Hello,

We sell remote-controlled toys under our own brand and have them made under contract. For next season we need a mini ducted quadcopter drone of the 65 mm class (measured diagonally between rotor axes), for beginners aged eight and up who fly in dry rooms at home. We plan on 200,000 a year.

It has to fit a 90 x 90 x 35 mm space in our gift box and weigh no more than 25 g, so that it does little harm when it hits somebody. We want 0.08 hours of hovering per charge, a little under five minutes. At half charge it should still lift 1.3 times its own weight, or children find it dull. Our 2.4 GHz remote should reach it at 25 m. It needs one-button landing, and lights that show where the nose is.

Our USB lead charges single 3.7 V lithium cells through a keyed two-pin plug of 2.5 mm pitch, rated 3 A. The craft must use the same plug. A child must be able to change the battery and a damaged propeller without tools. The craft should survive falls of 1 m onto a wooden floor, and pass EN 71-1 and EN 62115.

Our colours are white and gloss black, with a crisp border between them.

The craft, without remote and charging lead, should cost us no more than 7 US dollars ex works. The maker is a plastics moulder with hand assembly. Two limits there: its moulds can have side actions only for pieces under 60 mm across, and thin blades do not fill reliably below 0.6 mm at their thickest.

Please send us a proposal.

Kind regards

**Design reasoning**

**What 25 grams allows**

I start with the mass, because everything else in the air depends on it. I aim for 22.9 g: about 7.2 g of motors, 5.7 g of battery with its plug, 4.3 g of frame, and the rest for board, propellers and canopy. Each rotor then carries 5.7 g in hover and needs a good deal more for climbing.

The class fixes the rotor axes: 46 mm apart, so 65 mm on the diagonal. The box would allow duct lips of 22 mm radius (45 - 23), and bigger propellers need less power. But neighbouring ducts would then stand only 2 mm apart, and the charging plug's socket, 7.4 mm wide, would have no place at the tail. I take a lip radius of 17.9 mm, which leaves 10.2 mm between ducts, and a 31 mm propeller. Its tips run about 0.75 mm from the bore.

For the drive I compare three ways. Brushless motors last longer, but each needs a three-phase driver, which the price does not bear. Small geared motors pay off with large, slow propellers, and these ducts rule those out. So each propeller sits directly on a brushed coreless motor, 6 x 15 mm, switched by one transistor. Two motors turn clockwise and two anticlockwise, like hands on each diagonal, so their torques cancel and yaw comes from speed differences.

**Lift, current and minutes**

Lifting 5.7 g (0.056 N) through a 31 mm disc takes ideally about 0.3 W. I estimate 23,000 rpm and 0.26 mN m in hover, which is 0.63 W at the shaft, a believable figure for a rotor this small.

At full throttle a fresh cell sags to about 3.4 V, and the motors' common cut-off transistor takes 2.85 A x 0.02 ohm = 0.06 V of that. The motor's 1.3 mN m stall torque and 50,000 rpm free speed, both at 3.7 V, then leave 1.17 x (1 - 29/45) = 0.42 mN m at 29,000 rpm. The propeller needs about 0.42, so that is where it settles. Lift grows with speed squared: 5.7 x (29/23)² = 9.1 g per rotor, about 36 g in all. At half charge I estimate 33 g.

With a 150 mAh cell the craft would weigh 22 g and hover on about 1.85 A, which gives 0.15 / 1.85 = 0.081 h. That just reaches the target on paper and leaves nothing for ageing. A cell 20% larger adds about 0.9 g and so only some 4% more current. I take 180 mAh in a pack of 27 x 17 x 8.4 mm: 0.18 / 1.93 = 0.093 h. Full throttle takes 2.85 A, just inside the plug's 3 A. Four stalled motors would take 8 A, so the firmware has to measure the total current, hold it under 3 A and stop all motors when a rotor is blocked.

**Where the battery goes**

Above the board, the cell would force the child to take off the canopy for every charge, and a pack 17 mm wide would make a fat body. Below the board there is free room between the motors. The cell slides in there from the tail, with the canopy on. Its middle lies 3 mm ahead of centre: 5.5 g x 3 mm is 17 g mm, against 0.45 g x 21.6 mm, or 10 g mm, for the plug and socket at the tail, with the lead making up more.

Two hoops carry the cell in a bay of 27.6 x 17.9 x 8.9 mm. It takes its depth from below, because the cell already passes only 0.4 mm under the plug's socket on its way in. A strap below it rises at the nose as a stop and ends at the tail as a springy tongue with a 2 mm barb. A ridge on the tongue stands 0.25 mm into the cell's free height and presses it against the roof, so no foam pad is needed. I expect the catch to open with about 4 N, still to be tested. The strap runs 0.8 mm above the floor, but the barb has to drop 1.5 mm to let the cell past. So the child changes the battery with the craft in the hand, as the instructions must say.

A switch would cost a part and some soldering. Plugging in the battery is the switch instead. The plug hangs more than 7 mm below the ducts, where finger and thumb reach it. The price is about 15 N of push and pull at the tail post at every flight. That post gets a web as deep as itself, 4.2 mm below the deck, and a flat gusset 14 mm long.

**One frame, no side actions**

Separate ducts would mean simpler moulds but four more joints to align and to break. I make ducts, struts, motor cups, board posts and battery bay as one injection moulding. At 82 mm it is too large for side actions at this maker, so everything must open up and down. The cups have open windows, and the hoops and strap are formed by mould faces that shut on each other through the open deck. Polypropylene is tough in a fall and light: the same frame in ABS would weigh about 5.0 g instead of 4.3.

The duct walls are 0.76 mm. Three struts hold each cup; the wide inner one has a channel below for the motor leads. Two pips 0.9 mm apart grip the pair, which is 1 mm wide. The motor presses into a 5.91 mm seat, and the rounded cup bottoms are the feet.

**Propellers that a child can change**

They are moulded in polyamide 6, which fills thin blades well. Four blades, 0.64 to 0.7 mm at their thickest, stay above the maker's 0.6 mm. Thinner blades would lift perhaps a tenth more, and I accept that loss. The hub holds by friction alone. I estimate 15 N to pull it off, half of what holds the motor in its cup, so the motor should stay behind. Polypropylene loses grip with time, so this must be tested on aged frames too, and the hub eased if the motor follows.

**Two colours without paint**

One painted shell needs masking by hand, and the border would depend on the worker. Two ABS mouldings give a clean border without masking, at the price of a second mould and a cemented joint: a white hull, 0.9 mm thick, under a black cowl of 1 mm from a polished cavity. Two pins locate them and solvent cement joins them. The cowl is under 60 mm across, so it may have side actions, and I use them for slots in two spring tabs that snap over barbs on the frame. A small lug at each tab's foot gives a fingernail hold.

**Board, radio and landing**

The board is 0.8 mm FR4, cut to the star-shaped room between the ducts. The tail screw hole lies 17 mm from the centre and the nose hole 19 mm, so it cannot go in back to front. It is to carry processor and radio, gyro, lights and the motor switches, which aren't drawn yet, with one cut-off transistor common to all four. A barometer under a piece of open-cell foam gives height for the one-button landing. A wire antenna with 31 mm above the board, a quarter wave at 2.4 GHz, runs in the canopy's spine. I prefer it to a printed one because the board is full and the copper around it would cost range. The motors have plugs, so one can be replaced without a soldering iron.

**Order of assembly**

The motors go into their cups from above, leads first. The finished board follows, with four 1.4 x 5 mm screws, and the motor plugs go in from below. The cemented canopy snaps on, then the propellers are pressed on, each hand on its own motor. The battery comes last. Service runs the same way backwards: battery and propellers by hand, the canopy by fingernail, and only the board needs a screwdriver.

**Check against the brief**

- Class: met, 65 mm between diagonal axes.
- Space: met, 81.8 x 81.8 x 30.4 mm against 90 x 90 x 35 mm, the top being the cowl's band over the spine.
- Mass: 22.9 g calculated against 25 g; to be summed again with all the board's parts and confirmed by weighing.
- Hover: 0.093 h calculated against 0.08 h, using the whole nominal capacity. The 0.08 h takes 0.154 of the 0.18 Ah, so 14% is left for an aged cell; to be tested.
- Lift at half charge: 33 / 22.9 = 1.44 estimated. With warm windings (6% less) and a 12% error the wrong way it would be 1.19, below the 1.3 asked; to be tested, and if it falls short, the motors need a stronger winding.
- Radio at 25 m and one-button landing: provided for, to be tested once the firmware is written.
- Nose lights: provided for, with two notches in the cowl, but not in the model yet; how well they show is to be tested.
- Charging plug: keyed, two pins, 2.5 mm pitch and 3 A, as asked; since several makes answer to that, fit and polarity must be checked on your USB lead. Full throttle uses an estimated 95% of its rating, and firmware is to protect it from stalled motors. With firmware alone, plug, leads or motor could overheat when that fails, so the four motors have a common cut-off transistor on the board. It opens by itself when the firmware hangs, and with every stop, in case a motor's own transistor sticks; both are to be tested.
- Battery and propeller without tools: provided for by layout; the forces, an estimated 4 N at the catch and 15 N at plug and propeller, are to be tested. Whether EN 62115 lets a pack this small out without a tool must be asked of the test house.
- Falls of 1 m, EN 71-1 and EN 62115: to be tested. The ducts guard the tips all round but are open above and below, where a child's finger can reach the blades. Grids there would cost more lift than the tenth that 1.44 leaves over 1.3, so pack and instructions must warn to keep fingers, hair and eyes away and to pull the plug before touching a propeller. At full throttle a blade must not break the skin, which is to be tested on a dummy finger before release. If one does, grids and stronger motors have to come after all.
- Colours: met on the canopy, without paint; frame and propellers are plain dark plastic, not gloss black; please tell us whether that will do.
- Maker's limits: met. The frame has no side actions, the cowl is 48 mm across against 60, and the blades are at least 0.64 mm at their thickest against 0.6.
- Price: not costed, so the 7 dollars stay open until moulds, parts and assembly are quoted for 200,000 a year. Brushed direct drive, the one-piece frame, the plug as switch and the unpainted shells serve it.

Two more weak spots remain. The tail post reaches an estimated 27 MPa under the plug's 15 N, which is high for polypropylene and needs a cycling test; if it cracks, web and gusset must grow. And brushed motors wear, so they will be the first spare part after propellers.

design.py (build123d, millimetres) builds the pieces and their assembly, and ends with product, the parts list, where each made piece names the folder of its shop programs. Its other words: bodies: what moves as one, the first standing still; joins: how the copies of a body hold; joints: a tree, each at 0 in the pose drawn; cables: drawn only; order: each copy with the way it comes from, and how far; show: about six seconds of the product at work; yearly: how many are made in a year; spec: the ratings, loads, sizes and flows of such a product; drives: what moves each axis; balances: it walks, flies, swims or balances; tolerances: datums, sizes and fits that matter, by piece. Part 1 of 2:

FILE: design.py
"""Mini ducted quadcopter: 65 mm class, four brushed coreless motors, one lithium polymer cell. The nose points to +y."""
from functools import cache
from math import cos, hypot, radians, sin, sqrt, tan

from build123d import *


# ---------------------------------------------------------------- sizes
ARM = 23                                    # each motor stands this far out in x and y
DRAFT, RIB_DRAFT, SHUT = 1, 0.6, 3          # degrees: walls, ribs, faces where the mould shuts on itself
# name, side in x, side in y, hand (1 anticlockwise from above), angle of the first blade
ROTORS = [("front left", -1, 1, -1, -6), ("front right", 1, 1, 1, -8), ("rear right", 1, -1, -1, 49), ("rear left", -1, -1, 1, -1)]

# Ducts and struts
DUCT_FOOT, LIP_Z = 16, 20.7                 # heights above the floor
BORE_R, DUCT_WALL, LIP_R, BEAD_R, FLARE = 16.2, 0.76, 17.9, 0.8, 1
STRUT_W, STRUT_H, STRUT_END_W, STRUT_END_L = 1.9, 1, 2.4, 1.5
KEEL_W, KEEL_DEPTH, KEEL_END = 1, 1.6, 13           # under each slim strut
INNER_ANGLE, INNER_W, INNER_H = 240, 2.9, 0.85      # the wide strut of the front right duct points this way
CHANNEL_W, CHANNEL_DEPTHS = 1.3, (2.0, 0.7)         # lead channel under it, at cup and duct
PINCH_AT, PINCH_D, PINCH_GAP = 10.5, 0.8, 0.9       # two pips in the channel grip the pair of leads
EYE_AT, EYE_L = 5.4, 2.6                            # opening over the leads
HOOK_AT, HOOK_L, HOOK_OUT, HOOK_T, HOOK_DROP = 8.2, 1.8, 1.3, 0.8, 1.3
MARK_AT, MARK_DS, MARK_DEPTH = 13.8, (1.8, 1.2), 0.12   # ejector pads

# Motor cups, which are also the feet
MOTOR_D, MOTOR_L, MOTOR_Z = 6, 15, 3
CUP_R, CUP_TOP, CUP_GRIP, CUP_LEAD_IN, LEDGE = 3.9, 17.1, 0.09, 0.3, 0.5
CUP_DRAFT, GRIP_L, GRIP_ARC, GRIP_RIB_D, RIB_CRUSH = 0.7, 1.5, 50, 1, 0.05
FOOT_FLAT_R, FOOT_T = 1, 0.8
WINDOW_TOP, WINDOW_W, WINDOW_IN, WINDOW_SPLAY = 13, 3, 2.1, 35

# Centre of the frame
DECK_Z, STUB_R, WELL_HALF = 18, 18.2, 26.5          # the webs are cut down to DECK_Z outside STUB_R
WEB_T, WEB_FOOT, WEB_RAKE = 1.05, 16.2, 18
NOSE_WEB_Y, STOP_Y, TAIL_WEB_Y, SIDE_WEB_X = 24, 18, -25.4, 20.5
POSTS = [(0, 19), (18, 0), (0, -17), (-18, 0)]      # the tail post stands nearer, so the board fits one way only
POST_D, POST_FOOT, PILOT_D = 3, 13.8, 1.1
GUSSET_L, GUSSET_W, GUSSET_T = 14, 2.9, 0.8         # flat gusset on top of the tail post's web
PEG_W, PEG_Z, PEG_END, PEG_LAND, PEG_HOOK = 1.7, 14, 22, 0.6, 20    # barbs for the canopy's tabs; PEG_HOOK: degrees of the catching face

# Battery and its bay, which takes packs of 26.5 to 27.5 x 17.5 x 8.7
CELL = (17, 27, 8.4)                                  # pouch cell 841725, and 2 mm for its protection board
CELL_EDGE_R, HEADROOM, CELL_PLAY = 1.5, 0.5, 0.6
BAY_Z = 2.2                                         # top of the bay's floor
BAY_HALF, BAY_L, BAY_WALL, BAY_LEAD_IN, FLOOR_T = 9.1, 22, 0.9, 0.4, 1.4
HOOP_YS, HOOP_W, HOOP_R = (-1, 7), 3.8, 0.6
SILL_L, SILL_Z, ROOF_TAIL = 19, 13.2, -10           # the bay's walls are cut down between the ducts
STRAP_W, STOP_T = 9.5, 1.2                          # the strap under the cell: its stop at the nose, its catch at the tail
CATCH_H, CATCH_LAND, CATCH_LEAD_IN, CATCH_UNDERCUT = 2, 0.6, 30, 0.15       # a fingernail presses the catch down with about 4 N
RIDGE_AT, RIDGE_L, RIDGE_SQUEEZE = 2.5, 3.2, 0.25   # ahead of the catch, a ridge on the tongue presses the cell against the roof; drawn free

# Propeller
PROP_R, PROP_Z, BLADES = 15.5, 18.4, 4
HUB_R, HUB_SKIRT, HUB_H, HUB_WALL = 3.45, 3, 5.6, 0.75
BOSS_R, BOSS_Z, EYELET_D, EYELET_DEPTH = 1.15, 0.2, 1.2, 0.7
SHAFT_D, HUB_BORE, VENT_D = 0.8, 0.9, 0.3
LAND_PLAY, LAND_CRUSH, LAND_GRIP_L = 0.01, 0.03, 1.4    # it pulls off at about 15 N, half of what holds the motor
TRAIL, BLADE_Z, CAMBER = -1.55, 1.5, 0.05           # the trailing edge is straight
BLADE_EDGE = 0.26
# radius and leading edge; the blade's angle; its thickness, which is the least that fills
BLADE_ROWS = [(1.9, 1.9, 34, 0.85), (3.5, 2.95, 30, 0.8), (5.5, 3.75, 27, 0.76), (7.5, 3.95, 25, 0.73), (10, 3.6, 22, 0.71), (13, 2.7, 19, 0.69), (16, 1.75, 16, 0.66)]

# Inside the 615 coreless motor, from its lower end
CAN_WALL, CAP_RIM, CAP_H, CAP_FLOOR, CAP_ROOM_D = 0.3, 0.6, 2.6, 0.9, 4.2
TUBE_D, TUBE_FOOT, BUSH_D, BUSH_L, SHAFT_PLAY, SHAFT_OUT = 1.8, 4.6, 1.3, 1.2, 0.04, 4.7
MAGNET_D, MAGNET_Z, MAGNET_L = 4.2, 4.8, 8.6
COIL_D, COIL_BORE, COIL_Z, COIL_L = 5.15, 4.45, 3, 10.4
PLATE_T, COMMUTATOR_D, COMMUTATOR_Z, END_PLAY = 0.8, 1.4, 1.2, 0.05
BRUSH_T, BRUSH_H, BRUSH_Z, BRUSH_OVER = 0.1, 0.7, 1.5, 0.6

# Board and what it carries
BOARD_Z, BOARD_T, BOARD_R, BOARD_HOLE = 18.5, 0.8, 18.7, 1.6
BOARD_NOSE, BOARD_SIDE, BOARD_NECK, BOARD_TAIL, TONGUE_HALF = 23, 19.8, -23, -26, 3.3
SCREW_D, SCREW_L, HEAD_D, HEAD_H = 1.4, 5, 2.7, 1.16
# Molex PicoBlade 53047-0210 and 51021-0200, 1.25 mm pitch; round pins and plain keys
MOTOR_SOCKET_AT, PICO_PITCH, PICO_PIN, PICO_HOLE = (12.6, 2.75), 1.25, 0.32, 0.5
PICO_BODY, PICO_OFFSET, PICO_ROOM, PICO_HEAD = (4.25, 3.2, 4.2), 0.45, (3.25, 2.2, 2.8), 1.5
# JST B2B-XH-A and XHP-2, 2.5 mm pitch; round pins and plain keys
POWER_Y, XH_PITCH, XH_PIN, XH_HOLE = -21.1, 2.5, 0.64, 1
XH_BODY, XH_OFFSET, XH_ROOM, XH_HEAD, XH_FLANGE = (7.4, 5.75, 7), 0.525, (5.8, 4.2, 5), 2.8, (7.3, 5.7, 0.8)
PIN_TAIL, PLUG_PLAY, KEY_W, KEY_H = 1.6, 0.1, 1, 0.4
ANTENNA_AT, ANTENNA_D, ANTENNA_HOLE, ANTENNA_TAIL = (0.75, 14.4), 0.6, 0.8, 0.3
ANTENNA_RISE, ANTENNA_RUN, ANTENNA_R = 7.4, 25, 1.5     # a quarter wave at 2.4 GHz
BAROMETER_AT, BAROMETER, FOAM, FOAM_R = (0, -7), (2.5, 2, 0.95), (4, 3.5, 2), 0.8
CUTOFF_AT, CUTOFF = (0, -12), (2, 2, 0.6)               # the motors' common cut-off transistor

# Canopy: the outlines of its right half
SHELL, COWL_T, SADDLE_T = 0.9, 1, 1.15              # walls of hull, cowl and the cowl's saddle
WING_FALL, SKIN_HALF, SKIN_BASE = 4, 32, 6
# the skin on which cowl and hull meet: y, height of the ridge, half width and height of the shoulder's foot
SKIN_ROWS = [(39, 16.4, 5.8, 13.2), (29, 21.3, 7, 17.4), (19, 25, 8.4, 20.4), (9, 26.9, 9.4, 22.2), (-1, 26.8, 9.5, 22.4),
             (-11, 25.6, 7.6, 22.4), (-21, 24.8, 5, 22.3), (-31, 23.7, 4.2, 21.6), (-41, 22, 4, 20.2)]
# facets of the right half, each through three points
SPINE_FACETS = [((0, 6.5, 30), (2.3, 6.5, 30), (1, -29.6, 24.7)),           # back
                ((2.3, 6.5, 30), (1, -29.6, 24.7), (4.2, -8.4, 24.1)),      # flank
                ((0, 6.5, 30), (2.3, 6.5, 30), (0, 15.3, 27.8)),            # windscreen
                ((2.3, 6.5, 30), (5.7, 9.6, 24), (4.45, 13.7, 23.9)),       # cheek
                ((4.45, 13.7, 23.9), (2.6, 16.9, 24), (1.3, 15, 27.8)),     # front cheek
                ((2.6, 16.9, 24), (0, 17.6, 25.2), (0, 15.3, 27.8)),        # brow
                ((0, -29.3, 24.7), (1, -29.3, 24.7), (0, -30, 23.9))]       # tail
POINT_FACETS = [((9.2, 2.3, 24.4), (5.3, 3.9, 26.2), (5.5, -10.5, 26)),     # outer face
                ((5.3, 3.9, 26.2), (5.3, -10.5, 26), (4.7, 3.9, 24)),       # inner face
                ((9.2, 2.3, 24.4), (5.3, 3.9, 26.2), (5.3, 4.5, 24)),       # front step
                ((9.3, 2.3, 24.4), (9.7, 2.3, 23), (9.5, -3, 24.4))]        # step down to the fin
SHOULDER_FACETS = [((9, 8.4, 24), (9.3, 2.3, 24), (5.8, 5, 25.5)),          # top
                   ((9, 8.4, 24), (9.3, 2.3, 24), (9.3, 8.4, 23)),          # step down to the fin
                   ((9, 8.4, 24), (5.8, 8.4, 25.5), (8.7, 11.4, 23.2))]     # ramp from the nose
SPINE_CORE, POINT_CORE, SHOULDER_CORE = (0, 0, 22), (7, -3, 21), (8.2, 8, 21)   # a point inside each
FIN_X = 21.8
NOSE = [(0, 27.3), (4.35, 25.8), (4.45, 23)]
FIN_LEAD = [(10.1, 10.15), (FIN_X, 4.8)]                                    # follows the front duct
FIN_TIP = [(FIN_X, -4.2), (FIN_X - 0.4, -4.6), (19.3, -4.6)]
FIN_ARCH = [(18.7, -2.3), (17.6, 0.2), (15.5, 2.1), (13, 2.6), (11, 2.1), (9.6, 1.1)]
POINT_EDGE = [(9.2, -3), (8, -7.7)]
POINT_TIP = [(5.6, -10.5), (4.3, -8), (1.9, 0.3), (0, 0.3)]
OPENING_REAR = [(0, 1.25), (2.3, 1.3), (4.6, -0.9), (4.9, 3.9), (5.8, 4.3), (5.8, 9.4)]
OPENING_FRONT = [(4.6, 13.7), (2.9, 16.9), (0, 17.8)]
SADDLE = (-5.4, 9, 6, 5.75)                                                 # the band in which the cowl straddles the spine: y, width, half span, sweep
LOUVRE_HALF, LOUVRE_Y, LOUVRE_PITCH, LOUVRE_W, LOUVRES, LOUVRE_SWEEP = 1.8, 20.6, 1.35, 0.65, 5, 0.8
LOUVRE_SINK, LOUVRE_RISE = 0.15, 0.3
TAB_T, TAB_WS, TAB_L, TAB_ROOT, TAB_SPLAY = 0.9, (7.6, 5), 9, 21.7, 4
TAB_R, TAB_PLAY, SLOT_TOP, SET_BACK = 1.2, 0.1, 17.6, 0.05
LUG_W, LUG_END = 1.3, 23.9                                                  # a nail lug at each tab's foot stands out beside the fin
APRON_FOOT, NOSE_REST_W = 18.8, 3
LIGHT_X, LIGHT_W, LIGHT_TOP = 2.35, 1.5, 20.3                               # notches in the apron for the nose lights
HULL_NOSE_Y, HULL_X, HULL_FRONT_R, HULL_REAR_R = 19.4, 19.5, 19.5, 18.2
HULL_TAIL = [(5.2, -26.8), (3.5, -29.9), (0, -29.9)]
TAIL_REST_X, TAIL_REST_L = 4.2, 1.6
PIN_AT, PIN_D, PIN_HOLE, PIN_FOOT = (10.8, 5.2), 1.2, 1.4, 21.1

MOTOR_LEAD_D, POWER_LEAD_D, POWER_LEAD_BEND = 0.5, 1.3, 4.2
LEAD_OUT, LEAD_UP, LEAD_DOWN, LEAD_BEND = 0.9, 4.3, 18.7, 2     # from the motor's axis: where its leads leave, climb and drop to the plug

ON_Z = (Align.CENTER, Align.CENTER, Align.MIN)
UNDER_Z = (Align.CENTER, Align.CENTER, Align.MAX)


def lean(height, angle):
    return abs(height) * tan(radians(angle))


def drafted(length, width, z_wide, z_narrow, angles, at=(0, 0)):
    """A block that narrows from z_wide to z_narrow; angles: the draft of its ends and of its sides."""
    less_x, less_y = (2 * lean(z_wide - z_narrow, a) for a in angles)
    with BuildPart() as block:
        with BuildSketch(Plane(origin=(*at, z_wide))):
            Rectangle(length, width)
        with BuildSketch(Plane(origin=(*at, z_narrow))):
            Rectangle(length - less_x, width - less_y)
        loft(ruled=True)
    return block.part


def turned(points):
    """A solid of revolution about z from its (radius, height) corners."""
    with BuildPart() as body:
        with BuildSketch(Plane.XZ):
            with BuildLine():
                Polyline(*points, close=True)
            make_face()
        revolve(axis=Axis.Z)
    return body.part


def in_four(shape):
    """A shape drawn about the front right motor's axis, with the inner strut along x, at all four motors."""
    front_right = Pos(ARM, ARM) * Rot(Z=INNER_ANGLE) * shape
    front_left = front_right.mirror(Plane.YZ)
    return [front_right, front_left, front_right.mirror(Plane.XZ), front_left.mirror(Plane.XZ)]


# ---------------------------------------------------------------- frame
SEAT_R = (MOTOR_D - CUP_GRIP) / 2
WALL_MID_R = BORE_R + DUCT_WALL / 2


@cache
def cup_room():
    """The seat of a 6 mm can, with its lead-in and ledge, and the hollow of the foot.
    The wall has draft; the can is gripped over the ledge, by a straight crush rib up each leg, and by two pads in the collar."""
    mouth = SEAT_R + lean(CUP_TOP - MOTOR_Z - GRIP_L, CUP_DRAFT)
    with BuildPart() as room:
        with BuildSketch(Plane.XZ):
            with BuildLine():
                Polyline((FOOT_FLAT_R, FOOT_T), (0, FOOT_T), (0, CUP_TOP), (mouth + CUP_LEAD_IN / 2, CUP_TOP), (mouth, CUP_TOP - CUP_LEAD_IN),
                         (SEAT_R, MOTOR_Z + GRIP_L), (SEAT_R, MOTOR_Z), (SEAT_R - LEDGE, MOTOR_Z))
                RadiusArc((SEAT_R - LEDGE, MOTOR_Z), (FOOT_FLAT_R, FOOT_T), SEAT_R)
            make_face()
        revolve(axis=Axis.Z)
        for angle in (0, 180):
            with BuildSketch(Plane.XZ.rotated((0, 0, angle - GRIP_ARC / 2))):
                Polygon((SEAT_R, WINDOW_TOP), (CUP_R, WINDOW_TOP), (CUP_R, CUP_TOP + 2), (SEAT_R, WINDOW_TOP + GRIP_L), align=None)
            revolve(axis=Axis.Z, revolution_arc=GRIP_ARC, mode=Mode.SUBTRACT)
        rib_top = CUP_TOP - 2 * CUP_LEAD_IN
        with PolarLocations((MOTOR_D + GRIP_RIB_D) / 2 - RIB_CRUSH, 2, 90):
            add(turned([(0, MOTOR_Z), (GRIP_RIB_D / 2, MOTOR_Z), (GRIP_RIB_D / 2, rib_top - GRIP_RIB_D), (0, rib_top)]), mode=Mode.SUBTRACT)
    return room.part


@cache
def cup_windows():
    """Two windows below the collar; the leads and their plug leave through the inner one."""
    spread = lean(WINDOW_TOP + 1, SHUT)
    near, far = WINDOW_IN - spread, 2 * CUP_R
    narrow = WINDOW_W / 2 + lean(spread, 45 - WINDOW_SPLAY / 2)
    wide = narrow + lean(far - near, WINDOW_SPLAY)
    with BuildPart() as windows:
        with BuildSketch(Plane.XY.offset(-1)):
            with PolarLocations(0, 2):
                Polygon((near, -narrow), (far, -wide), (far, wide), (near, narrow), align=None)
        extrude(amount=WINDOW_TOP + 1, taper=SHUT)
    return windows.solids()


@cache
def duct():
    """One duct with its struts and motor cup; the inner strut lies along x."""
    rise = lean(LIP_Z - DUCT_FOOT, DRAFT)
    with BuildPart() as pod:
        # cup
        with BuildSketch(Plane.XZ):
            with BuildLine():
                low = (CUP_R - lean(DUCT_FOOT - MOTOR_Z, DRAFT), MOTOR_Z)
                Polyline((FOOT_FLAT_R, 0), (0, 0), (0, CUP_TOP), (CUP_R - lean(CUP_TOP - DUCT_FOOT, DRAFT), CUP_TOP), (CUP_R, DUCT_FOOT), low)
                RadiusArc(low, (FOOT_FLAT_R, 0), MOTOR_Z + 0.1)
            make_face()
        revolve(axis=Axis.Z)
        # two slim struts that widen at the duct
        with BuildSketch(Plane.XY.offset(DUCT_FOOT)):
            with PolarLocations(0, 2, 120, 240):
                half = [(SEAT_R, STRUT_W / 2), (BORE_R - STRUT_END_L, STRUT_W / 2), (WALL_MID_R, STRUT_END_W / 2)]
                Polygon(*[(x, -y) for x, y in half], *half[::-1], align=None)
        extrude(amount=STRUT_H, taper=SHUT)
        with BuildPart(mode=Mode.PRIVATE) as keel:
            add(drafted(KEEL_END - SEAT_R, KEEL_W, DUCT_FOOT, DUCT_FOOT - KEEL_DEPTH, (DRAFT, DRAFT), ((KEEL_END + SEAT_R) / 2, 0)))
            split(bisect_by=Plane((CUP_R, 0, DUCT_FOOT - KEEL_DEPTH), z_dir=(0.2 - KEEL_DEPTH, 0, KEEL_END - CUP_R)))
        with PolarLocations(0, 2, 120, 240):
            add(keel.part)
        # inner strut: a channel for the leads that is open below, and a hook beside it
        span, middle = WALL_MID_R - SEAT_R, (WALL_MID_R + SEAT_R) / 2
        add(drafted(span, INNER_W, DUCT_FOOT, DUCT_FOOT + INNER_H, (DRAFT, DRAFT), (middle, 0)))
        rib_t = (INNER_W - CHANNEL_W) / 2
        with BuildPart() as ribs:
            for side in (1, -1):
                add(drafted(span, rib_t, DUCT_FOOT, DUCT_FOOT - CHANNEL_DEPTHS[0], (DRAFT, DRAFT), (middle, side * (INNER_W - rib_t) / 2)))
            with Locations((PINCH_AT, 0, DUCT_FOOT)), GridLocations(0, PINCH_GAP + PINCH_D, 1, 2):
                Cylinder(PINCH_D / 2, CHANNEL_DEPTHS[0], align=UNDER_Z)
            fall = Vector(CHANNEL_DEPTHS[1] - CHANNEL_DEPTHS[0], 0, BORE_R - CUP_R)
            split(bisect_by=Plane((CUP_R, 0, DUCT_FOOT - CHANNEL_DEPTHS[0]), z_dir=fall))
        add(drafted(HOOK_L, HOOK_OUT + rib_t, DUCT_FOOT, DUCT_FOOT + INNER_H, (DRAFT, DRAFT), (HOOK_AT, (INNER_W + HOOK_OUT - rib_t) / 2)))
        add(drafted(HOOK_L, HOOK_T, DUCT_FOOT, DUCT_FOOT - HOOK_DROP, (DRAFT, DRAFT), (HOOK_AT, (INNER_W - HOOK_T) / 2 + HOOK_OUT)))
        add(drafted(EYE_L, CHANNEL_W, DUCT_FOOT + INNER_H, DUCT_FOOT, (SHUT, SHUT), (EYE_AT, 0)), mode=Mode.SUBTRACT)
        # ring with its rounded lip
        with BuildSketch(Plane.XZ):
            with BuildLine():
                neck = (BORE_R + DUCT_WALL + lean(LIP_Z - FLARE - DUCT_FOOT, DRAFT), LIP_Z - FLARE)
                Polyline((BORE_R + rise, LIP_Z), (BORE_R, DUCT_FOOT), (BORE_R + DUCT_WALL, DUCT_FOOT), neck)
                RadiusArc(neck, (LIP_R, LIP_Z), 2 * FLARE)
                ThreePointArc((LIP_R, LIP_Z), (LIP_R - BEAD_R, LIP_Z + BEAD_R), (BORE_R + rise, LIP_Z))
            make_face()
        revolve(axis=Axis.Z)
        add([cup_room(), *cup_windows()], mode=Mode.SUBTRACT)
        # ejector pads
        with Locations((MARK_AT, 0, DUCT_FOOT + INNER_H)):
            Cylinder(MARK_DS[0] / 2, 2 * MARK_DEPTH, mode=Mode.SUBTRACT)
        with Locations((0, 0, DUCT_FOOT + STRUT_H)), PolarLocations(MARK_AT, 2, 120, 240):
            Cylinder(MARK_DS[1] / 2, 2 * MARK_DEPTH, mode=Mode.SUBTRACT)
    return pod.part


FLOOR_Z, CELL_Z = BAY_Z - FLOOR_T, BAY_Z + HEADROOM
ROOF_Z = CELL_Z + CELL[2]
BAY_ROOF = ROOF_Z + BAY_WALL


def stop_face(z):
    """Where the stop's inner face is at this height."""
    return STOP_Y + WEB_T / 2 - STOP_T - lean(LIP_Z - z, RIB_DRAFT)


CATCH_Y = stop_face(BAY_Z) - CELL_PLAY - CELL[1]
CATCH_TIP = CATCH_Y - CATCH_LAND - CATCH_H / tan(radians(CATCH_LEAD_IN))


def bay_profile(wall, floor):
    """The battery bay seen from the tail, or the outside of its hoops."""
    top, bottom = BAY_HALF + wall, BAY_HALF + wall - lean(DECK_Z - floor, RIB_DRAFT)
    with BuildSketch(Plane.XZ) as profile:
        Polygon((-bottom, floor), (bottom, floor), (top, DECK_Z), (-top, DECK_Z), align=None)
        fillet(profile.vertices().group_by(Axis.Y)[0], HOOP_R + wall)
    return profile.sketch


def hoop_slices(wall, floor):
    """The bay, or the bay with its wall, over the width of each hoop."""
    with BuildPart() as slices:
        extrude(bay_profile(wall, floor), BAY_L, both=True)
        add(Compound([drafted(4 * BAY_HALF, HOOP_W, BAY_ROOF, 0, (0, SHUT), (0, y)) for y in HOOP_YS]), mode=Mode.INTERSECT)
    return slices.part


def hoop_lead_ins():
    """What bevels the hoops' inner edges on the side from which the cell comes."""
    with BuildPart() as bevels:
        for side in (1, -1):
            for y in HOOP_YS:
                for z in (FLOOR_Z, ROOF_Z):
                    with BuildSketch(Plane(origin=(side * (BAY_HALF - lean(DECK_Z - z, RIB_DRAFT)), y - HOOP_W / 2 + lean(BAY_ROOF - z, SHUT), z))):
                        RegularPolygon(BAY_LEAD_IN, 4)
                loft(ruled=True)
    return bevels.solids()


def strap_width():
    """It grows upward, where the mould shuts on itself."""
    return drafted(STRAP_W + 2 * lean(DECK_Z - BAY_Z, SHUT), 2 * ARM, DECK_Z, 0, (SHUT, 0))


def over_strap():
    """The room through which the core comes down on the strap."""
    with BuildPart() as room:
        with BuildSketch(Plane.YZ):
            Polygon((CATCH_TIP, BAY_Z), (stop_face(BAY_Z), BAY_Z), (stop_face(DECK_Z), DECK_Z), (CATCH_TIP - lean(DECK_Z - BAY_Z, SHUT), DECK_Z), align=None)
        extrude(amount=STRAP_W, both=True)
        add(strap_width(), mode=Mode.INTERSECT)
    return room.part


def battery_strap():
    """It comes down as the cell's stop, runs back through both hoops, and ends as a tongue with the barb behind the cell."""
    crest, ridge = BAY_Z + CATCH_H, CATCH_Y + RIDGE_AT
    with BuildPart() as strap:
        with BuildSketch(Plane.YZ):
            with BuildLine():
                rise = ThreePointArc((ridge - RIDGE_L / 2, BAY_Z), (ridge, CELL_Z + RIDGE_SQUEEZE), (ridge + RIDGE_L / 2, BAY_Z))
                Polyline(rise @ 1, (stop_face(BAY_Z), BAY_Z), (stop_face(DECK_Z), DECK_Z), (stop_face(DECK_Z) + STOP_T, DECK_Z), (stop_face(BAY_Z) + STOP_T, BAY_Z),
                         (stop_face(BAY_Z), FLOOR_Z), (CATCH_TIP, FLOOR_Z), (CATCH_TIP, BAY_Z), (CATCH_Y - CATCH_LAND, crest), (CATCH_Y, crest),
                         (CATCH_Y - CATCH_UNDERCUT, BAY_Z), rise @ 0)
            make_face()
        extrude(amount=STRAP_W, both=True)
        add(strap_width(), mode=Mode.INTERSECT)
    return strap.part


@cache
def frame_well():
    """The room between the ducts that is open from above: for board and battery."""
    with BuildPart() as well:
        add(drafted(2 * WELL_HALF, 2 * WELL_HALF, LIP_Z, DECK_Z, (SHUT, SHUT)))
        with Locations((0, 0, DECK_Z)), GridLocations(2 * ARM, 2 * ARM, 2, 2):
            Cone(STUB_R + lean(LIP_Z - DECK_Z, SHUT), STUB_R, LIP_Z - DECK_Z, align=ON_Z, mode=Mode.SUBTRACT)
        add(drafted(2 * BAY_HALF, BAY_L, DECK_Z, BAY_ROOF, (RIB_DRAFT, SHUT)))
        add(drafted(2 * BAY_HALF + 3 * BAY_WALL, SILL_L, DECK_Z, SILL_Z, (SHUT, WEB_RAKE)))
        add([hoop_slices(0, BAY_Z), over_strap()])
    return well.part


def pilot_hole():
    """For a 1.4 mm thread-forming screw."""
    return turned([(0, POST_FOOT), (PILOT_D / 2 - lean(BOARD_Z - POST_FOOT, RIB_DRAFT), POST_FOOT), (PILOT_D / 2, BOARD_Z - CUP_LEAD_IN), (SCREW_D / 2, BOARD_Z), (0, BOARD_Z)])


def canopy_peg():
    """A rib from the right post through the side web. Its ramp spreads the canopy's tab by 0.55 mm, which then catches underneath."""
    post, web = POSTS[1][0], SIDE_WEB_X + WEB_T / 2
    tip = PEG_Z + lean(PEG_END - tab_inside(PEG_Z), PEG_HOOK)
    with BuildPart() as peg:
        with BuildSketch(Plane.XZ):
            Polygon((post, PEG_Z), (tab_inside(PEG_Z), PEG_Z), (PEG_END, tip), (PEG_END, PEG_Z + PEG_LAND), (web, DECK_Z), (post, DECK_Z), align=None)
        extrude(amount=PEG_W, both=True)
        add(drafted(4 * ARM, PEG_W, DECK_Z, POST_FOOT, (0, SHUT)), mode=Mode.INTERSECT)
    return peg.part


@cache
def make_frame():
    ribs = (RIB_DRAFT, RIB_DRAFT)
    with BuildPart() as frame:
        # webs from duct to duct; the one ahead of the battery carries its stop
        for y, foot in ((NOSE_WEB_Y, WEB_FOOT), (STOP_Y, ROOF_Z), (POSTS[2][1], POST_FOOT), (TAIL_WEB_Y, WEB_FOOT)):
            add(drafted(ARM, WEB_T, LIP_Z, foot, ribs, (0, y)))
        # the tail post takes the push and pull on the battery's plug: its web is as deep as the post, and has a gusset
        with BuildSketch(Plane(origin=(*POSTS[2], DECK_Z))):
            Polygon((-GUSSET_L / 2, 0), (0, -GUSSET_W / 2), (GUSSET_L / 2, 0), (0, GUSSET_W / 2), align=None)
        extrude(amount=-GUSSET_T, taper=DRAFT)
        for side in (1, -1):
            add(drafted(WEB_T, ARM, LIP_Z, WEB_FOOT, ribs, (side * SIDE_WEB_X, 0)))
            # side wall of the bay
            outside, wall = BAY_HALF + BAY_WALL + lean(LIP_Z - DECK_Z, RIB_DRAFT), BAY_WALL + 0.25
            add(drafted(wall, 1.3 * ARM, LIP_Z, ROOF_Z, ribs, (side * (outside - wall / 2), 0)))
        add(hoop_slices(BAY_WALL, FLOOR_Z))
        # the bay's roof, with a lead-in; the well leaves a ledge of it on each side, which keeps the cell from lifting over the catch
        with BuildSketch(Plane.YZ):
            Polygon((ROOF_TAIL, BAY_ROOF), (ROOF_TAIL, ROOF_Z + BAY_LEAD_IN), (ROOF_TAIL + BAY_LEAD_IN / lean(1, CATCH_LEAD_IN), ROOF_Z),
                    (HOOP_YS[1], ROOF_Z), (HOOP_YS[1], BAY_ROOF), align=None)
        extrude(amount=BAY_HALF, both=True)
        # the webs end in the ducts' walls and rake back below them
        bore = turned([(0, ROOF_Z), (WALL_MID_R + lean(DUCT_FOOT - ROOF_Z, WEB_RAKE), ROOF_Z), (WALL_MID_R, DUCT_FOOT), (WALL_MID_R, LIP_Z), (0, LIP_Z)])
        add([*in_four(bore), frame_well()], mode=Mode.SUBTRACT)
        add(hoop_lead_ins(), mode=Mode.SUBTRACT)
        add(battery_strap())
        with PolarLocations(0, 2):
            add(canopy_peg())
        # board posts
        with Locations(*POSTS):
            add(turned([(0, POST_FOOT), (POST_D / 2 - lean(DECK_Z - POST_FOOT, DRAFT), POST_FOOT), (POST_D / 2, DECK_Z),
                        (POST_D / 2 - lean(BOARD_Z - DECK_Z, SHUT), BOARD_Z), (0, BOARD_Z)]))
            add(pilot_hole(), mode=Mode.SUBTRACT)
        add(in_four(duct()))
    return frame.part


# ---------------------------------------------------------------- propellers
def blade_point(row, share, lift=0):
    """A point of a blade's section: share 0 is the trailing edge, 1 the leading edge; lift is taken from the camber line."""
    _, lead, angle, _ = row
    chord = lead - TRAIL
    return TRAIL + share * chord, BLADE_Z + (share - 0.5) * chord * tan(radians(angle)) + 4 * share * (1 - share) * CAMBER * chord + lift


def hub_room():
    """The hollow under the dome, round the shaft's boss."""
    skirt, crown = HUB_R - HUB_WALL, HUB_H - HUB_WALL - 0.35
    with BuildPart() as room:
        with BuildSketch(Plane.XZ):
            with BuildLine():
                knee = (skirt - lean(HUB_SKIRT, DRAFT), HUB_SKIRT)
                root = (BOSS_R + lean(crown, DRAFT), crown)
                Polyline(root, (BOSS_R, BOSS_Z), (0, BOSS_Z), (0, 0), (skirt, 0), knee)
                RadiusArc(knee, root, -skirt + 0.5)
            make_face()
        revolve(axis=Axis.Z)
    return room.part


def hub_bore():
    """For the 0.8 mm motor shaft: three flat lands guide it and are crushed on its end, which stops on a shoulder that keeps the hub off the can."""
    shoulder = MOTOR_Z + MOTOR_L + SHAFT_OUT - PROP_Z
    grip = shoulder - LAND_GRIP_L
    with BuildPart() as bore:
        for z, play in ((BOSS_Z, LAND_PLAY), (grip - CUP_LEAD_IN, LAND_PLAY), (grip, -LAND_CRUSH), (shoulder, -LAND_CRUSH)):
            with BuildSketch(Plane.XY.offset(z)):
                RegularPolygon(SHAFT_D / 2 + play, 3, major_radius=False)
        loft(ruled=True)
        Cylinder(HUB_BORE / 2, HUB_H, align=ON_Z, mode=Mode.INTERSECT)
        with Locations((0, 0, BOSS_Z)):
            Cone(HUB_BORE / 2 + 0.1, VENT_D / 2, 2 * CUP_LEAD_IN, align=ON_Z)
            Cylinder(VENT_D / 2, HUB_H - EYELET_DEPTH - BOSS_Z, align=ON_Z)
    return bore.part


@cache
def make_propeller_ccw():
    with BuildPart() as blade:
        for row in BLADE_ROWS:
            with BuildSketch(Plane.YZ.offset(row[0])):
                with BuildLine():
                    back, face = (ThreePointArc(blade_point(row, 0, s * BLADE_EDGE / 2), blade_point(row, 0.55, s * row[3] / 2), blade_point(row, 1, s * BLADE_EDGE / 2)) for s in (1, -1))
                    Line(back @ 0, face @ 0)
                    Line(back @ 1, face @ 1)
                make_face()
        loft()
        Cylinder(PROP_R, 2 * HUB_H, rotation=(0, 0, 180), mode=Mode.INTERSECT)
    with BuildPart() as propeller:
        with BuildSketch(Plane.XZ):
            with BuildLine():
                Polyline((EYELET_D / 2, HUB_H), (EYELET_D / 2 - 0.05, HUB_H - EYELET_DEPTH), (0, HUB_H - EYELET_DEPTH), (0, 0), (HUB_R, 0), (HUB_R, HUB_SKIRT))
                RadiusArc((HUB_R, HUB_SKIRT), (EYELET_D / 2, HUB_H), -0.85 * HUB_R)
            make_face()
        revolve(axis=Axis.Z)
        with PolarLocations(0, BLADES):
            add(blade.part)
        add([hub_room(), hub_bore()], mode=Mode.SUBTRACT)
    return propeller.part


def make_propeller_cw():
    with BuildPart() as propeller:
        add(mirror(make_propeller_ccw(), Plane.XZ, mode=Mode.PRIVATE))
    return propeller.part


# ---------------------------------------------------------------- canopy
@cache
def skin(lift):
    """All that lies under the canopy's skin, raised by lift: a gable that runs out into two wings."""
    fall = tan(radians(WING_FALL))
    with BuildPart() as body:
        for y, ridge, half, foot in SKIN_ROWS:
            slope = (ridge - foot) / half
            top, wing = ridge + lift * hypot(1, slope), foot + half * fall + lift * hypot(1, fall)
            knee = (top - wing) / (slope - fall)
            right = [(knee, top - knee * slope), (SKIN_HALF, wing - SKIN_HALF * fall), (SKIN_HALF, SKIN_BASE)]
            with BuildSketch(Plane.XZ.offset(-y)):
                Polygon(*right[::-1], (0, top), *[(-x, z) for x, z in right], align=None)
        loft()
    return body.part


def faceted(facets, core, lift, size):
    """A block round the point core, cut by each facet; lift moves the facets outward."""
    with BuildPart() as body:
        with Locations(core):
            Box(*size)
        for a, b, c in ([Vector(p) for p in facet] for facet in facets):
            out = (b - a).cross(c - a).normalized()
            out *= 1 if out.dot(a - Vector(core)) > 0 else -1
            split(bisect_by=Plane(a + out * lift, z_dir=out), keep=Keep.BOTTOM)
    return body.part


@cache
def spine(lift):
    """Cockpit and spine."""
    left = [[(-x, y, z) for x, y, z in facet] for facet in SPINE_FACETS]
    return faceted(SPINE_FACETS + [left[k] for k in (1, 3, 4, 5)], SPINE_CORE, lift, (24, 70, 22))


def points():
    """The two raised points on the cowl's shoulders."""
    right = faceted(POINT_FACETS, POINT_CORE, 0, (10, 18, 14))
    return [right, right.mirror(Plane.YZ)]


def point_hollows():
    """The room under each point, which keeps a wall's width from the cowl's edge too."""
    edge, z = [FIN_ARCH[-1], *POINT_EDGE, POINT_TIP[0]], POINT_CORE[2]
    walls = [((*a, z), (*b, z), (a[0] - lean(1, DRAFT), a[1], z + 1)) for a, b in zip(edge, edge[1:])]
    right = faceted(POINT_FACETS + walls, POINT_CORE, -COWL_T, (10, 18, 14))
    return [right, right.mirror(Plane.YZ)]


def shoulders():
    """The ledges beside the cockpit, from which the fins spring."""
    right = faceted(SHOULDER_FACETS, SHOULDER_CORE, 0, (6, 12, 14))
    return [right, right.mirror(Plane.YZ)]


@cache
def cowl_plan():
    with BuildSketch() as plan:
        with BuildLine():
            Polyline(*NOSE)
            ThreePointArc(NOSE[-1], *FIN_LEAD)
            Polyline(FIN_LEAD[-1], *FIN_TIP)
            Spline(FIN_TIP[-1], *FIN_ARCH)
            ThreePointArc(FIN_ARCH[-1], *POINT_EDGE)
            Polyline(POINT_EDGE[-1], *POINT_TIP, *OPENING_REAR)
            Spline(OPENING_REAR[-1], *OPENING_FRONT, tangents=((-0.15, 1), (-1, 0)))
            Line(OPENING_FRONT[-1], NOSE[0])
        make_face()
        mirror(about=Plane.YZ)
    return plan.sketch


def chevron(y, width, half, sweep):
    """A band that points to the nose, with its rear edge's tip at y."""
    with BuildSketch() as band:
        Polygon((0, y), (half, y - sweep), (half, y - sweep + width), (0, y + width), (-half, y - sweep + width), (-half, y - sweep), align=None)
    return band.sketch


def upright(sketch, z0=SKIN_BASE + 2, z1=32):
    with BuildPart() as prism:
        extrude(Pos(Z=z0) * sketch, z1 - z0, dir=(0, 0, 1))
    return prism.part


@cache
def cowl_outside():
    with BuildPart() as saddle:
        add(spine(SADDLE_T))
        add(upright(chevron(*SADDLE)), mode=Mode.INTERSECT)
    with BuildPart() as panel:
        add(upright(chevron(LOUVRE_Y - LOUVRE_W / 2, (LOUVRES - 1) * LOUVRE_PITCH + LOUVRE_W, LOUVRE_HALF + 0.25, LOUVRE_SWEEP)))
        add(skin(COWL_T - LOUVRE_SINK), mode=Mode.SUBTRACT)
    with BuildPart() as louvres:
        for k in range(LOUVRES):
            add(upright(chevron(LOUVRE_Y + k * LOUVRE_PITCH, LOUVRE_W, LOUVRE_HALF, LOUVRE_SWEEP)))
        add(skin(COWL_T + LOUVRE_RISE), mode=Mode.INTERSECT)
    with BuildPart() as outside:
        add([skin(COWL_T), saddle.part, *points(), *shoulders()])
        add(upright(cowl_plan()), mode=Mode.INTERSECT)
        add(panel.part, mode=Mode.SUBTRACT)
        add(louvres.part)
    return outside.part


@cache
def cowl_room():
    with BuildPart() as room:
        add([skin(0), spine(0), *point_hollows()])
    return room.part


def tab_face():
    """The outer face of the right tab, which splays a little for draft."""
    return Plane((FIN_X, 0, TAB_ROOT), x_dir=(0, 1, 0), z_dir=(1, 0, lean(1, TAB_SPLAY)))


def tab_inside(z):
    """Where its inner face is at this height."""
    return FIN_X - TAB_T + lean(TAB_ROOT - z, TAB_SPLAY)


def tab_slot(more=0):
    """The slot for the frame's peg, seen from the side of the craft."""
    with BuildSketch() as slot:
        with Locations((0, (SLOT_TOP + PEG_Z - TAB_PLAY) / 2)):
            RectangleRounded(PEG_W + 2 * (TAB_PLAY + more), SLOT_TOP - PEG_Z + TAB_PLAY + 2 * more, 2 * TAB_PLAY + more)
    return slot.sketch


@cache
def cowl_fittings():
    """What hangs under the cowl: two tabs for the frame's pegs, the nose's apron with its two light notches, the nose's rest, two pins for the hull."""
    top = LIP_Z + 5
    with BuildPart() as tab:
        with BuildSketch(tab_face()):
            Polygon((-TAB_WS[1] / 2, -TAB_L), (TAB_WS[1] / 2, -TAB_L), (TAB_WS[0] / 2, SHELL), (-TAB_WS[0] / 2, SHELL), align=None)
            fillet(vertices().group_by(Axis.Y)[0], TAB_R)
        extrude(amount=-TAB_T)
        add(drafted(LUG_END - FIN_X, LUG_W, TAB_ROOT - TAB_L, PEG_Z - TAB_PLAY, (DRAFT, DRAFT), ((LUG_END + FIN_X) / 2, 0)))
    with BuildPart() as fittings:
        with PolarLocations(0, 2):
            add(tab.part)
        (_, tip), (half, corner) = NOSE[:2]
        extrude(Pos(Z=top) * chevron(tip - SET_BACK - SHELL - 0.2, SHELL + 0.2, half - 2 * SET_BACK, tip - corner), top - APRON_FOOT, dir=(0, 0, -1), taper=RIB_DRAFT)
        for side in (1, -1):
            add(drafted(LIGHT_W, 4 * SHELL, APRON_FOOT, LIGHT_TOP, (SHUT, 0), (side * LIGHT_X, corner)), mode=Mode.SUBTRACT)
        add(drafted(NOSE_REST_W, SHELL + 0.1, top, DECK_Z, (RIB_DRAFT, RIB_DRAFT), (0, NOSE_WEB_Y)))
        with Locations(*[(side * PIN_AT[0], PIN_AT[1], PIN_FOOT) for side in (1, -1)]):
            Cone(PIN_D / 2 - 0.05, PIN_D / 2 + 0.05, 3, align=ON_Z)
        add(skin(SHELL / 2), mode=Mode.INTERSECT)
    return fittings.part


@cache
def make_canopy_cowl():
    with BuildPart() as cowl:
        add(cowl_outside())
        add(cowl_room(), mode=Mode.SUBTRACT)
        add(cowl_fittings())
        extrude(Plane.YZ * tab_slot(), LUG_END, both=True, mode=Mode.SUBTRACT)
    return cowl.part


def round_duct(radius, y):
    """How far from the middle a circle about a motor's axis is at y."""
    return ARM - sqrt(radius ** 2 - (ARM - abs(y)) ** 2)


@cache
def hull_outside():
    with BuildSketch() as plan:
        with BuildLine():
            nose = (round_duct(HULL_FRONT_R, HULL_NOSE_Y), HULL_NOSE_Y)
            front, rear = (HULL_X, round_duct(HULL_FRONT_R, HULL_X)), (HULL_X, -round_duct(HULL_REAR_R, HULL_X))
            Line((0, HULL_NOSE_Y), nose)
            RadiusArc(nose, front, -HULL_FRONT_R)
            Line(front, rear)
            RadiusArc(rear, HULL_TAIL[0], -HULL_REAR_R)
            Polyline(*HULL_TAIL, (0, HULL_NOSE_Y))
        make_face()
        mirror(about=Plane.YZ)
    with BuildPart() as outside:
        add([skin(0), spine(0)])
        add(upright(plan.sketch), mode=Mode.INTERSECT)
        with Locations(*[(side * PIN_AT[0], PIN_AT[1], LIP_Z) for side in (1, -1)]):
            Cylinder(PIN_HOLE / 2, 4, align=ON_Z, mode=Mode.SUBTRACT)
    return outside.part


@cache
def hull_room():
    with BuildPart() as room:
        add([skin(-SHELL), spine(-SHELL)])
    return room.part


@cache
def hull_fittings():
    """Two ribs that stand on the frame's tail web."""
    with BuildPart() as rests:
        for side in (1, -1):
            add(drafted(SHELL, TAIL_REST_L, LIP_Z + 3, DECK_Z, (RIB_DRAFT, DRAFT), (side * TAIL_REST_X, TAIL_WEB_Y)))
        add(skin(-SHELL / 2), mode=Mode.INTERSECT)
    return rests.part


@cache
def make_canopy_hull():
    with BuildPart() as hull:
        add(hull_outside())
        add(hull_room(), mode=Mode.SUBTRACT)
        add(hull_fittings())
    return hull.part


# ---------------------------------------------------------------- board, antenna, foam
def motor_socket_places():
    """x, y and turn of each motor's socket; pin 1, the plus, lies toward the middle."""
    return [(sx * MOTOR_SOCKET_AT[0], sy * MOTOR_SOCKET_AT[1], 90 * sy) for _, sx, sy, _, _ in ROTORS]


def board_outline():
    """Corners of the right half from nose to tail; True where a duct's arc leads to that corner."""
    side, neck = round_duct(BOARD_R, BOARD_SIDE), round_duct(BOARD_R, BOARD_NECK)
    return [((round_duct(BOARD_R, BOARD_NOSE), BOARD_NOSE), False), ((BOARD_SIDE, side), True), ((BOARD_SIDE, -side), False), ((neck, BOARD_NECK), True),
            ((TONGUE_HALF, BOARD_NECK - neck + TONGUE_HALF), False), ((TONGUE_HALF, BOARD_TAIL), False)]


def make_flight_board():
    with BuildPart() as board:
        with BuildSketch():
            with BuildLine():
                last = (0, BOARD_NOSE)
                for corner, arc in board_outline():
                    RadiusArc(last, corner, -BOARD_R) if arc else Line(last, corner)
                    last = corner
                Polyline(last, (0, BOARD_TAIL), (0, BOARD_NOSE))
            make_face()
            mirror(about=Plane.YZ)
            with Locations(*POSTS):
                Circle(BOARD_HOLE / 2, mode=Mode.SUBTRACT)
            with Locations(*[(x, y) for x, y, _ in motor_socket_places()]), GridLocations(0, PICO_PITCH, 1, 2):
                Circle(PICO_HOLE / 2, mode=Mode.SUBTRACT)
            with Locations((0, POWER_Y)), GridLocations(XH_PITCH, 0, 2, 1):
                Circle(XH_HOLE / 2, mode=Mode.SUBTRACT)
            with Locations(ANTENNA_AT):
                Circle(ANTENNA_HOLE / 2, mode=Mode.SUBTRACT)
        extrude(amount=BOARD_T)
    return board.part


def make_antenna():
    with BuildPart() as antenna:
        with BuildLine():
            FilletPolyline((0, 0, 0), (0, 0, ANTENNA_RISE), (0, -ANTENNA_RUN, ANTENNA_RISE), radius=ANTENNA_R)
        with BuildSketch():
            Circle(ANTENNA_D / 2)
        sweep()
    return antenna.part


def make_barometer_foam():
    with BuildPart() as foam:
        with BuildSketch():
            RectangleRounded(*FOAM[:2], FOAM_R)
        extrude(amount=FOAM[2])
    return foam.part


# ---------------------------------------------------------------- bought pieces
def ring(outside, inside, z, length):
    return turned([(inside / 2, z), (outside / 2, z), (outside / 2, z + length), (inside / 2, z + length)])


def make_motor_can():
    """The steel can, with the tube that carries magnet and bushes."""
    inside, roof = MOTOR_D / 2 - CAN_WALL, MOTOR_L - CAN_WALL
    return turned([(inside, CAP_RIM), (MOTOR_D / 2, CAP_RIM), (MOTOR_D / 2, roof), (inside, MOTOR_L), (BUSH_D / 2, MOTOR_L), (BUSH_D / 2, TUBE_FOOT),
                   (TUBE_D / 2, TUBE_FOOT), (TUBE_D / 2, roof - 0.1), (inside, roof - 0.1)])


def make_motor_end_cap():
    rim, spigot = MOTOR_D / 2 - 0.1, MOTOR_D / 2 - CAN_WALL
    return turned([(0, 0), (rim, 0), (rim, CAP_RIM), (spigot, CAP_RIM), (spigot, CAP_H), (CAP_ROOM_D / 2, CAP_H), (CAP_ROOM_D / 2, CAP_FLOOR), (0, CAP_FLOOR)])


def make_motor_magnet():
    return ring(MAGNET_D, TUBE_D, MAGNET_Z, MAGNET_L)


def make_motor_bush():
    return ring(BUSH_D, SHAFT_D + SHAFT_PLAY, 0, BUSH_L)


def make_motor_brush_ccw():
    """A leaf that reaches from the end cap's wall onto the commutator, and trails on it."""
    with BuildPart() as brush:
        with BuildSketch(Plane.XY.offset(BRUSH_Z)):
            with Locations((-BRUSH_OVER, COMMUTATOR_D / 2)):
                Rectangle(CAP_ROOM_D, BRUSH_T, align=(Align.MIN, Align.MIN))
            Circle(CAP_ROOM_D / 2, mode=Mode.INTERSECT)
        extrude(amount=BRUSH_H)
    return brush.part


def make_motor_brush_cw():
    with BuildPart() as brush:
        add(mirror(make_motor_brush_ccw(), Plane.XZ, mode=Mode.PRIVATE))
    return brush.part


def make_motor_shaft():
    r, top = SHAFT_D / 2, MOTOR_L + SHAFT_OUT
    return turned([(0, CAP_FLOOR), (r, CAP_FLOOR + 0.1), (r, top - 0.1), (r - 0.1, top), (0, top)])


def make_motor_winding():
    return ring(COIL_D, COIL_BORE, COIL_Z, COIL_L)


def make_motor_commutator():
    """The commutator, with the moulded plate that joins the winding to the shaft."""
    bars, plate, top = COMMUTATOR_D / 2, COIL_BORE / 2, TUBE_FOOT - END_PLAY
    return turned([(SHAFT_D / 2, COMMUTATOR_Z), (bars, COMMUTATOR_Z), (bars, COIL_Z), (plate, COIL_Z), (plate, COIL_Z + PLATE_T),
                   (bars, COIL_Z + PLATE_T), (bars, top), (SHAFT_D / 2, top)])


def make_barometer():
    with BuildPart() as sensor:
        Box(*BAROMETER, align=ON_Z)
        with Locations((-BAROMETER[0] / 4, BAROMETER[1] / 4, BAROMETER[2])):
            Hole(0.15, 0.3)
    return sensor.part


def make_cutoff_transistor():
    with BuildPart() as transistor:
        Box(*CUTOFF, align=ON_Z)
    return transistor.part


def make_battery():
    """The pack; its protection board lies under the tape at the tail end."""
    with BuildPart() as battery:
        with BuildSketch(Plane.XZ):
            with Locations((0, CELL[2] / 2)):
                RectangleRounded(CELL[0], CELL[2], CELL_EDGE_R)
        extrude(amount=CELL[1] / 2, both=True)
        fillet(battery.edges().group_by(Axis.Y)[-1], 1)
        fillet(battery.edges().group_by(Axis.Y)[0], 0.3)
    return battery.part


def wire_socket(body, offset, room, pitch, pin):
    """A keyed two-pin socket. It hangs under the board, z = 0, and opens downward."""
    with BuildPart() as socket:
        with Locations((0, -offset)):
            Box(*body, align=UNDER_Z)
        with Locations((0, -offset, -body[2])):
            Box(*room, align=ON_Z, mode=Mode.SUBTRACT)
            with Locations((0, -room[1] / 2)):
                Box(KEY_W + PLUG_PLAY, body[1] - room[1], room[2], align=ON_Z, mode=Mode.SUBTRACT)
        with Locations((0, 0, PIN_TAIL)), GridLocations(pitch, 0, 2, 1):
            Cylinder(pin / 2, PIN_TAIL + body[2] - 0.6, align=UNDER_Z)
    return socket.part


def wire_plug(body, offset, room, pitch, pin, head, flange, lead_d):
    """Its plug, which stands out by head and ends in a flange."""
    with BuildPart() as plug:
        with Locations((0, -offset, -body[2] - head)):
            Box(*flange, align=ON_Z)
            Box(room[0] - PLUG_PLAY, room[1] - PLUG_PLAY, head + room[2] - PLUG_PLAY, align=ON_Z)
            with Locations((0, -room[1] / 2, head)):
                Box(KEY_W, 2 * KEY_H, room[2] - PLUG_PLAY, align=ON_Z)
        with Locations((0, 0, -body[2])), GridLocations(pitch, 0, 2, 1):
            Cylinder(pin / 2 - 0.01, room[2], align=ON_Z, mode=Mode.SUBTRACT)
            with Locations((0, 0, -head)):
                Cylinder(lead_d / 2 + PLUG_PLAY, head / 2, align=ON_Z, mode=Mode.SUBTRACT)
    return plug.part


def make_motor_socket():
    return wire_socket(PICO_BODY, PICO_OFFSET, PICO_ROOM, PICO_PITCH, PICO_PIN)


def make_motor_plug():
    return wire_plug(PICO_BODY, PICO_OFFSET, PICO_ROOM, PICO_PITCH, PICO_PIN, PICO_HEAD, (*PICO_BODY[:2], PICO_HEAD), MOTOR_LEAD_D)


def make_power_socket():
    return wire_socket(XH_BODY, XH_OFFSET, XH_ROOM, XH_PITCH, XH_PIN)


def make_battery_plug():
    """Its flange hangs below the ducts, where finger and thumb take it from both sides."""
    return wire_plug(XH_BODY, XH_OFFSET, XH_ROOM, XH_PITCH, XH_PIN, XH_HEAD, XH_FLANGE, POWER_LEAD_D)


def make_board_screw():
    r, head = SCREW_D / 2, HEAD_D / 2
    with BuildPart() as screw:
        add(turned([(0, -SCREW_L), (0.15, -SCREW_L), (r, 1.1 - SCREW_L), (r, 0), (head, 0), (head, 0.65), (0.95, HEAD_H), (0, HEAD_H)]))
        with Locations((0, 0, HEAD_H)), PolarLocations(0, 2, 0, 180):
            Box(SCREW_D, 0.35, 0.6, align=UNDER_Z, mode=Mode.SUBTRACT)
    return screw.part


# ---------------------------------------------------------------- leads
def lead(d, finish, stations):
    """A wire on the frame through (point, heading) pairs."""
    return {"d": d, "finish": finish, "through": [["frame", [round(v, 2) for v in p], [round(v, 3) for v in Vector(way).normalized()]] for p, way in stations]}

def motor_leads(sx, sy, hand):
    """Out of the end cap, up the cup's window, along the strut's channel, under the duct and up into the plug."""
    along = Vector(sx * cos(radians(INNER_ANGLE)), sy * sin(radians(INNER_ANGLE)))
    across, up = Vector(-sx * sin(radians(INNER_ANGLE)), sy * cos(radians(INNER_ANGLE))), Vector(0, 0, 1)
    run, mouth = DUCT_FOOT - 0.45, BOARD_Z - PICO_BODY[2] - PICO_HEAD
    wires = []
    for side, colour in zip((-1, 1), ("white", "black") if hand > 0 else ("red", "blue")):
        at = lambda r, z: Vector(sx * ARM, sy * ARM, z) + along * r + across * side * MOTOR_LEAD_D / 2
        pin = Vector(sx * MOTOR_SOCKET_AT[0], sy * (MOTOR_SOCKET_AT[1] + side * PICO_PITCH / 2), mouth)
        down, loop = at(LEAD_DOWN, mouth), (LEAD_UP - LEAD_OUT) / 2
        low = (down + pin) / 2 - up * (down - pin).length / 2
        wires.append(lead(MOTOR_LEAD_D, f"{colour} plastic", [
            (at(LEAD_OUT, MOTOR_Z), -up), (at(LEAD_OUT + loop, MOTOR_Z - loop), along), (at(LEAD_UP, MOTOR_Z), up), (at(LEAD_UP, run - LEAD_BEND), up),
            (at(LEAD_UP + LEAD_BEND, run), along), (at(LEAD_DOWN - run + mouth, run), along), (down, -up), (low, pin - down), (pin, up)]))
    return wires


def battery_leads():
    """The loop under the rear left duct, then in under the tail and up into the plug."""
    mouth, low = BOARD_Z - XH_BODY[2] - XH_HEAD, BOARD_Z - XH_BODY[2] - XH_HEAD - POWER_LEAD_BEND
    rise = lambda x: [((x, POWER_Y - POWER_LEAD_BEND, low), (0, 1, 0)), ((x, POWER_Y, mouth), (0, 0, 1))]
    red = [((-7, CATCH_Y, 8.6), (-0.6, -1, 0)), ((-11.9, -18.2, 8.2), (-0.7, -1, -0.1)), ((-15.3, -26, 7.4), (-0.05, -1, -0.1)), ((-11.9, -32.1, 6.4), (1, -0.6, -0.15)),
           ((-5.8, -34, 5.4), (1, 0, -0.15)), ((-XH_PITCH / 2, -29.2, low), (0, 1, 0)), *rise(-XH_PITCH / 2)]
    black = [((-6.4, CATCH_Y, 7), (-0.6, -1, 0)), ((-10.2, -16.6, 6.8), (-0.6, -1, -0.05)), ((-13.8, -26.6, 5.9), (-0.05, -1, -0.1)), ((-11, -33.4, 5), (1, -0.8, -0.1)),
             ((-4.8, -35.8, low), (1, 0, 0)), ((XH_PITCH / 2, -29.6, low), (0, 1, 0)), *rise(XH_PITCH / 2)]
    return [lead(POWER_LEAD_D, "#c8402e plastic", red), lead(POWER_LEAD_D, "black plastic", black)]


# ---------------------------------------------------------------- product
# The motors come in two hands, whose brushes trail the way they turn with the plus on pin 1.
MOTORS = {hand: f"coreless DC motor 615 {hand}, {leads} leads, 6 x 15 mm, 3.7 V 2 A stall, 50000 rpm, shaft 0.8 mm"
          for hand, leads in (("CW", "red and blue"), ("CCW", "white and black"))}
# material, finish, grams
MOTOR_PARTS = {"can": ("steel", "nickel", 0.6), "magnet": ("NdFeB", "nickel", 0.7), "end cap": ("PA6", "white plastic", 0.08),
               "bush": ("sintered bronze", "bronze", 0.01), "brush": ("phosphor bronze", "bronze", 0.002), "shaft": ("stainless steel 420", "steel", 0.07),
               "winding": ("copper", "copper", 0.28), "commutator": ("PBT-GF30", "silver", 0.04)}
FOUR = range(1, 5)


def four(name):
    return [f"{name}-{k}" for k in FOUR]


def at_rotor(k, name, each=1):
    """The copies of a handed piece at rotor k."""
    hand, before = "CCW" if ROTORS[k - 1][3] > 0 else "CW", (k - 1) // 2 * each
    return [f"{name} {hand}-{before + n + 1}" for n in range(each)]


def motor_parts(k, *parts):
    return [copy for part in parts for copy in at_rotor(k, f"Motor {part}", 2 if part in ("bush", "brush") else 1)]


product = {
    "name": "Mini ducted quadcopter drone, toy",
    "yearly": 200000,
    "pieces": {
        "Frame": {"folder": "frame", "material": "PP", "finish": "#23252d plastic"},
        "Propeller CW": {"folder": "propeller_cw", "material": "PA6", "finish": "#262930 plastic"},
        "Propeller CCW": {"folder": "propeller_ccw", "material": "PA6", "finish": "#262930 plastic"},
        "Canopy cowl": {"folder": "canopy_cowl", "material": "ABS", "finish": "#12141f gloss plastic"},
        "Canopy hull": {"folder": "canopy_hull", "material": "ABS", "finish": "white plastic"},
        "Flight board": {"folder": "flight_board", "material": "FR4", "finish": "green plastic"},
        "Antenna": {"folder": "antenna", "material": "copper", "finish": "copper"},
        "Barometer foam": {"folder": "barometer_foam", "material": "foam", "finish": "dark grey foam"},
        **{f"Motor {part} {hand}": {"bought": motor, "material": material, "finish": finish, "grams": grams}
           for hand, motor in MOTORS.items() for part, (material, finish, grams) in MOTOR_PARTS.items()},
        "Battery": {"bought": "LiPo pouch cell 841725 with protection circuit, 27 x 17 x 8.4 mm over all, 3.7 V 180 mAh 25C", "finish": "silver", "grams": 5.5},
        "Battery plug": {"bought": "JST XHP-2 plug, 2 pins, 2.5 mm pitch, 3 A", "material": "PA6", "finish": "white plastic", "grams": 0.2},
        "Power socket": {"bought": "JST B2B-XH-A socket, 2 pins, 2.5 mm pitch, 3 A", "material": "PA6", "finish": "white plastic", "grams": 0.25},
        "Motor plug": {"bought": "Molex PicoBlade 51021-0200 plug, 2 pins, 1.25 mm pitch", "material": "PA6", "finish": "white plastic", "grams": 0.04},
        "Motor socket": {"bought": "Molex PicoBlade 53047-0210 socket, 2 pins, 1.25 mm pitch", "material": "PA6", "finish": "#ece6d4 plastic", "grams": 0.06},
        "Barometer": {"bought": "BMP280 pressure sensor, LGA 2.5 x 2 mm, 1.7 to 3.6 V", "finish": "nickel", "grams": 0.01},
        "Cutoff transistor": {"bought": "N-channel MOSFET, DFN 2 x 2 mm, 12 V 8 A, at most 0.02 ohm at 1.8 V gate", "finish": "black plastic", "grams": 0.01},
        "Board screw": {"bought": "TAPPING 1.4x5"},
    },
    "bodies": {"frame": ["Frame-1"],
               **{f"{rotor[0]} rotor": motor_parts(k, "shaft", "winding", "commutator") + at_rotor(k, "Propeller") for k, rotor in zip(FOUR, ROTORS)}},
    "joins": [
        *[[*motor_parts(k, "can"), "Frame-1", "press"] for k in FOUR],
        *[[*at_rotor(k, "Propeller"), *motor_parts(k, "shaft"), "press"] for k in FOUR],
        *[[part, "Flight board-1", "solder"] for part in (*four("Motor socket"), "Power socket-1", "Antenna-1", "Barometer-1", "Cutoff transistor-1")],
        # A plug is held by the spring of its contacts and a friction lock, and pulls out by hand
        *[[plug, socket, "press"] for plug, socket in zip(four("Motor plug"), four("Motor socket"))],
        ["Battery plug-1", "Power socket-1", "press"],
        ["Barometer foam-1", "Barometer-1", "glue"],    # one dot on the lid, away from the port
        ["Battery-1", "Frame-1", "snap"],
        ["Canopy hull-1", "Canopy cowl-1", "glue"],     # solvent cement, out along the fins, which it stiffens; the tabs are the springs
        ["Canopy cowl-1", "Frame-1", "snap"],
    ],
    "joints": [{"name": name, "type": "hinge", "on": "frame", "moves": f"{name} rotor", "at": [sx * ARM, sy * ARM, MOTOR_Z + MOTOR_L], "axis": [0, 0, hand]}
               for name, sx, sy, hand, _ in ROTORS],
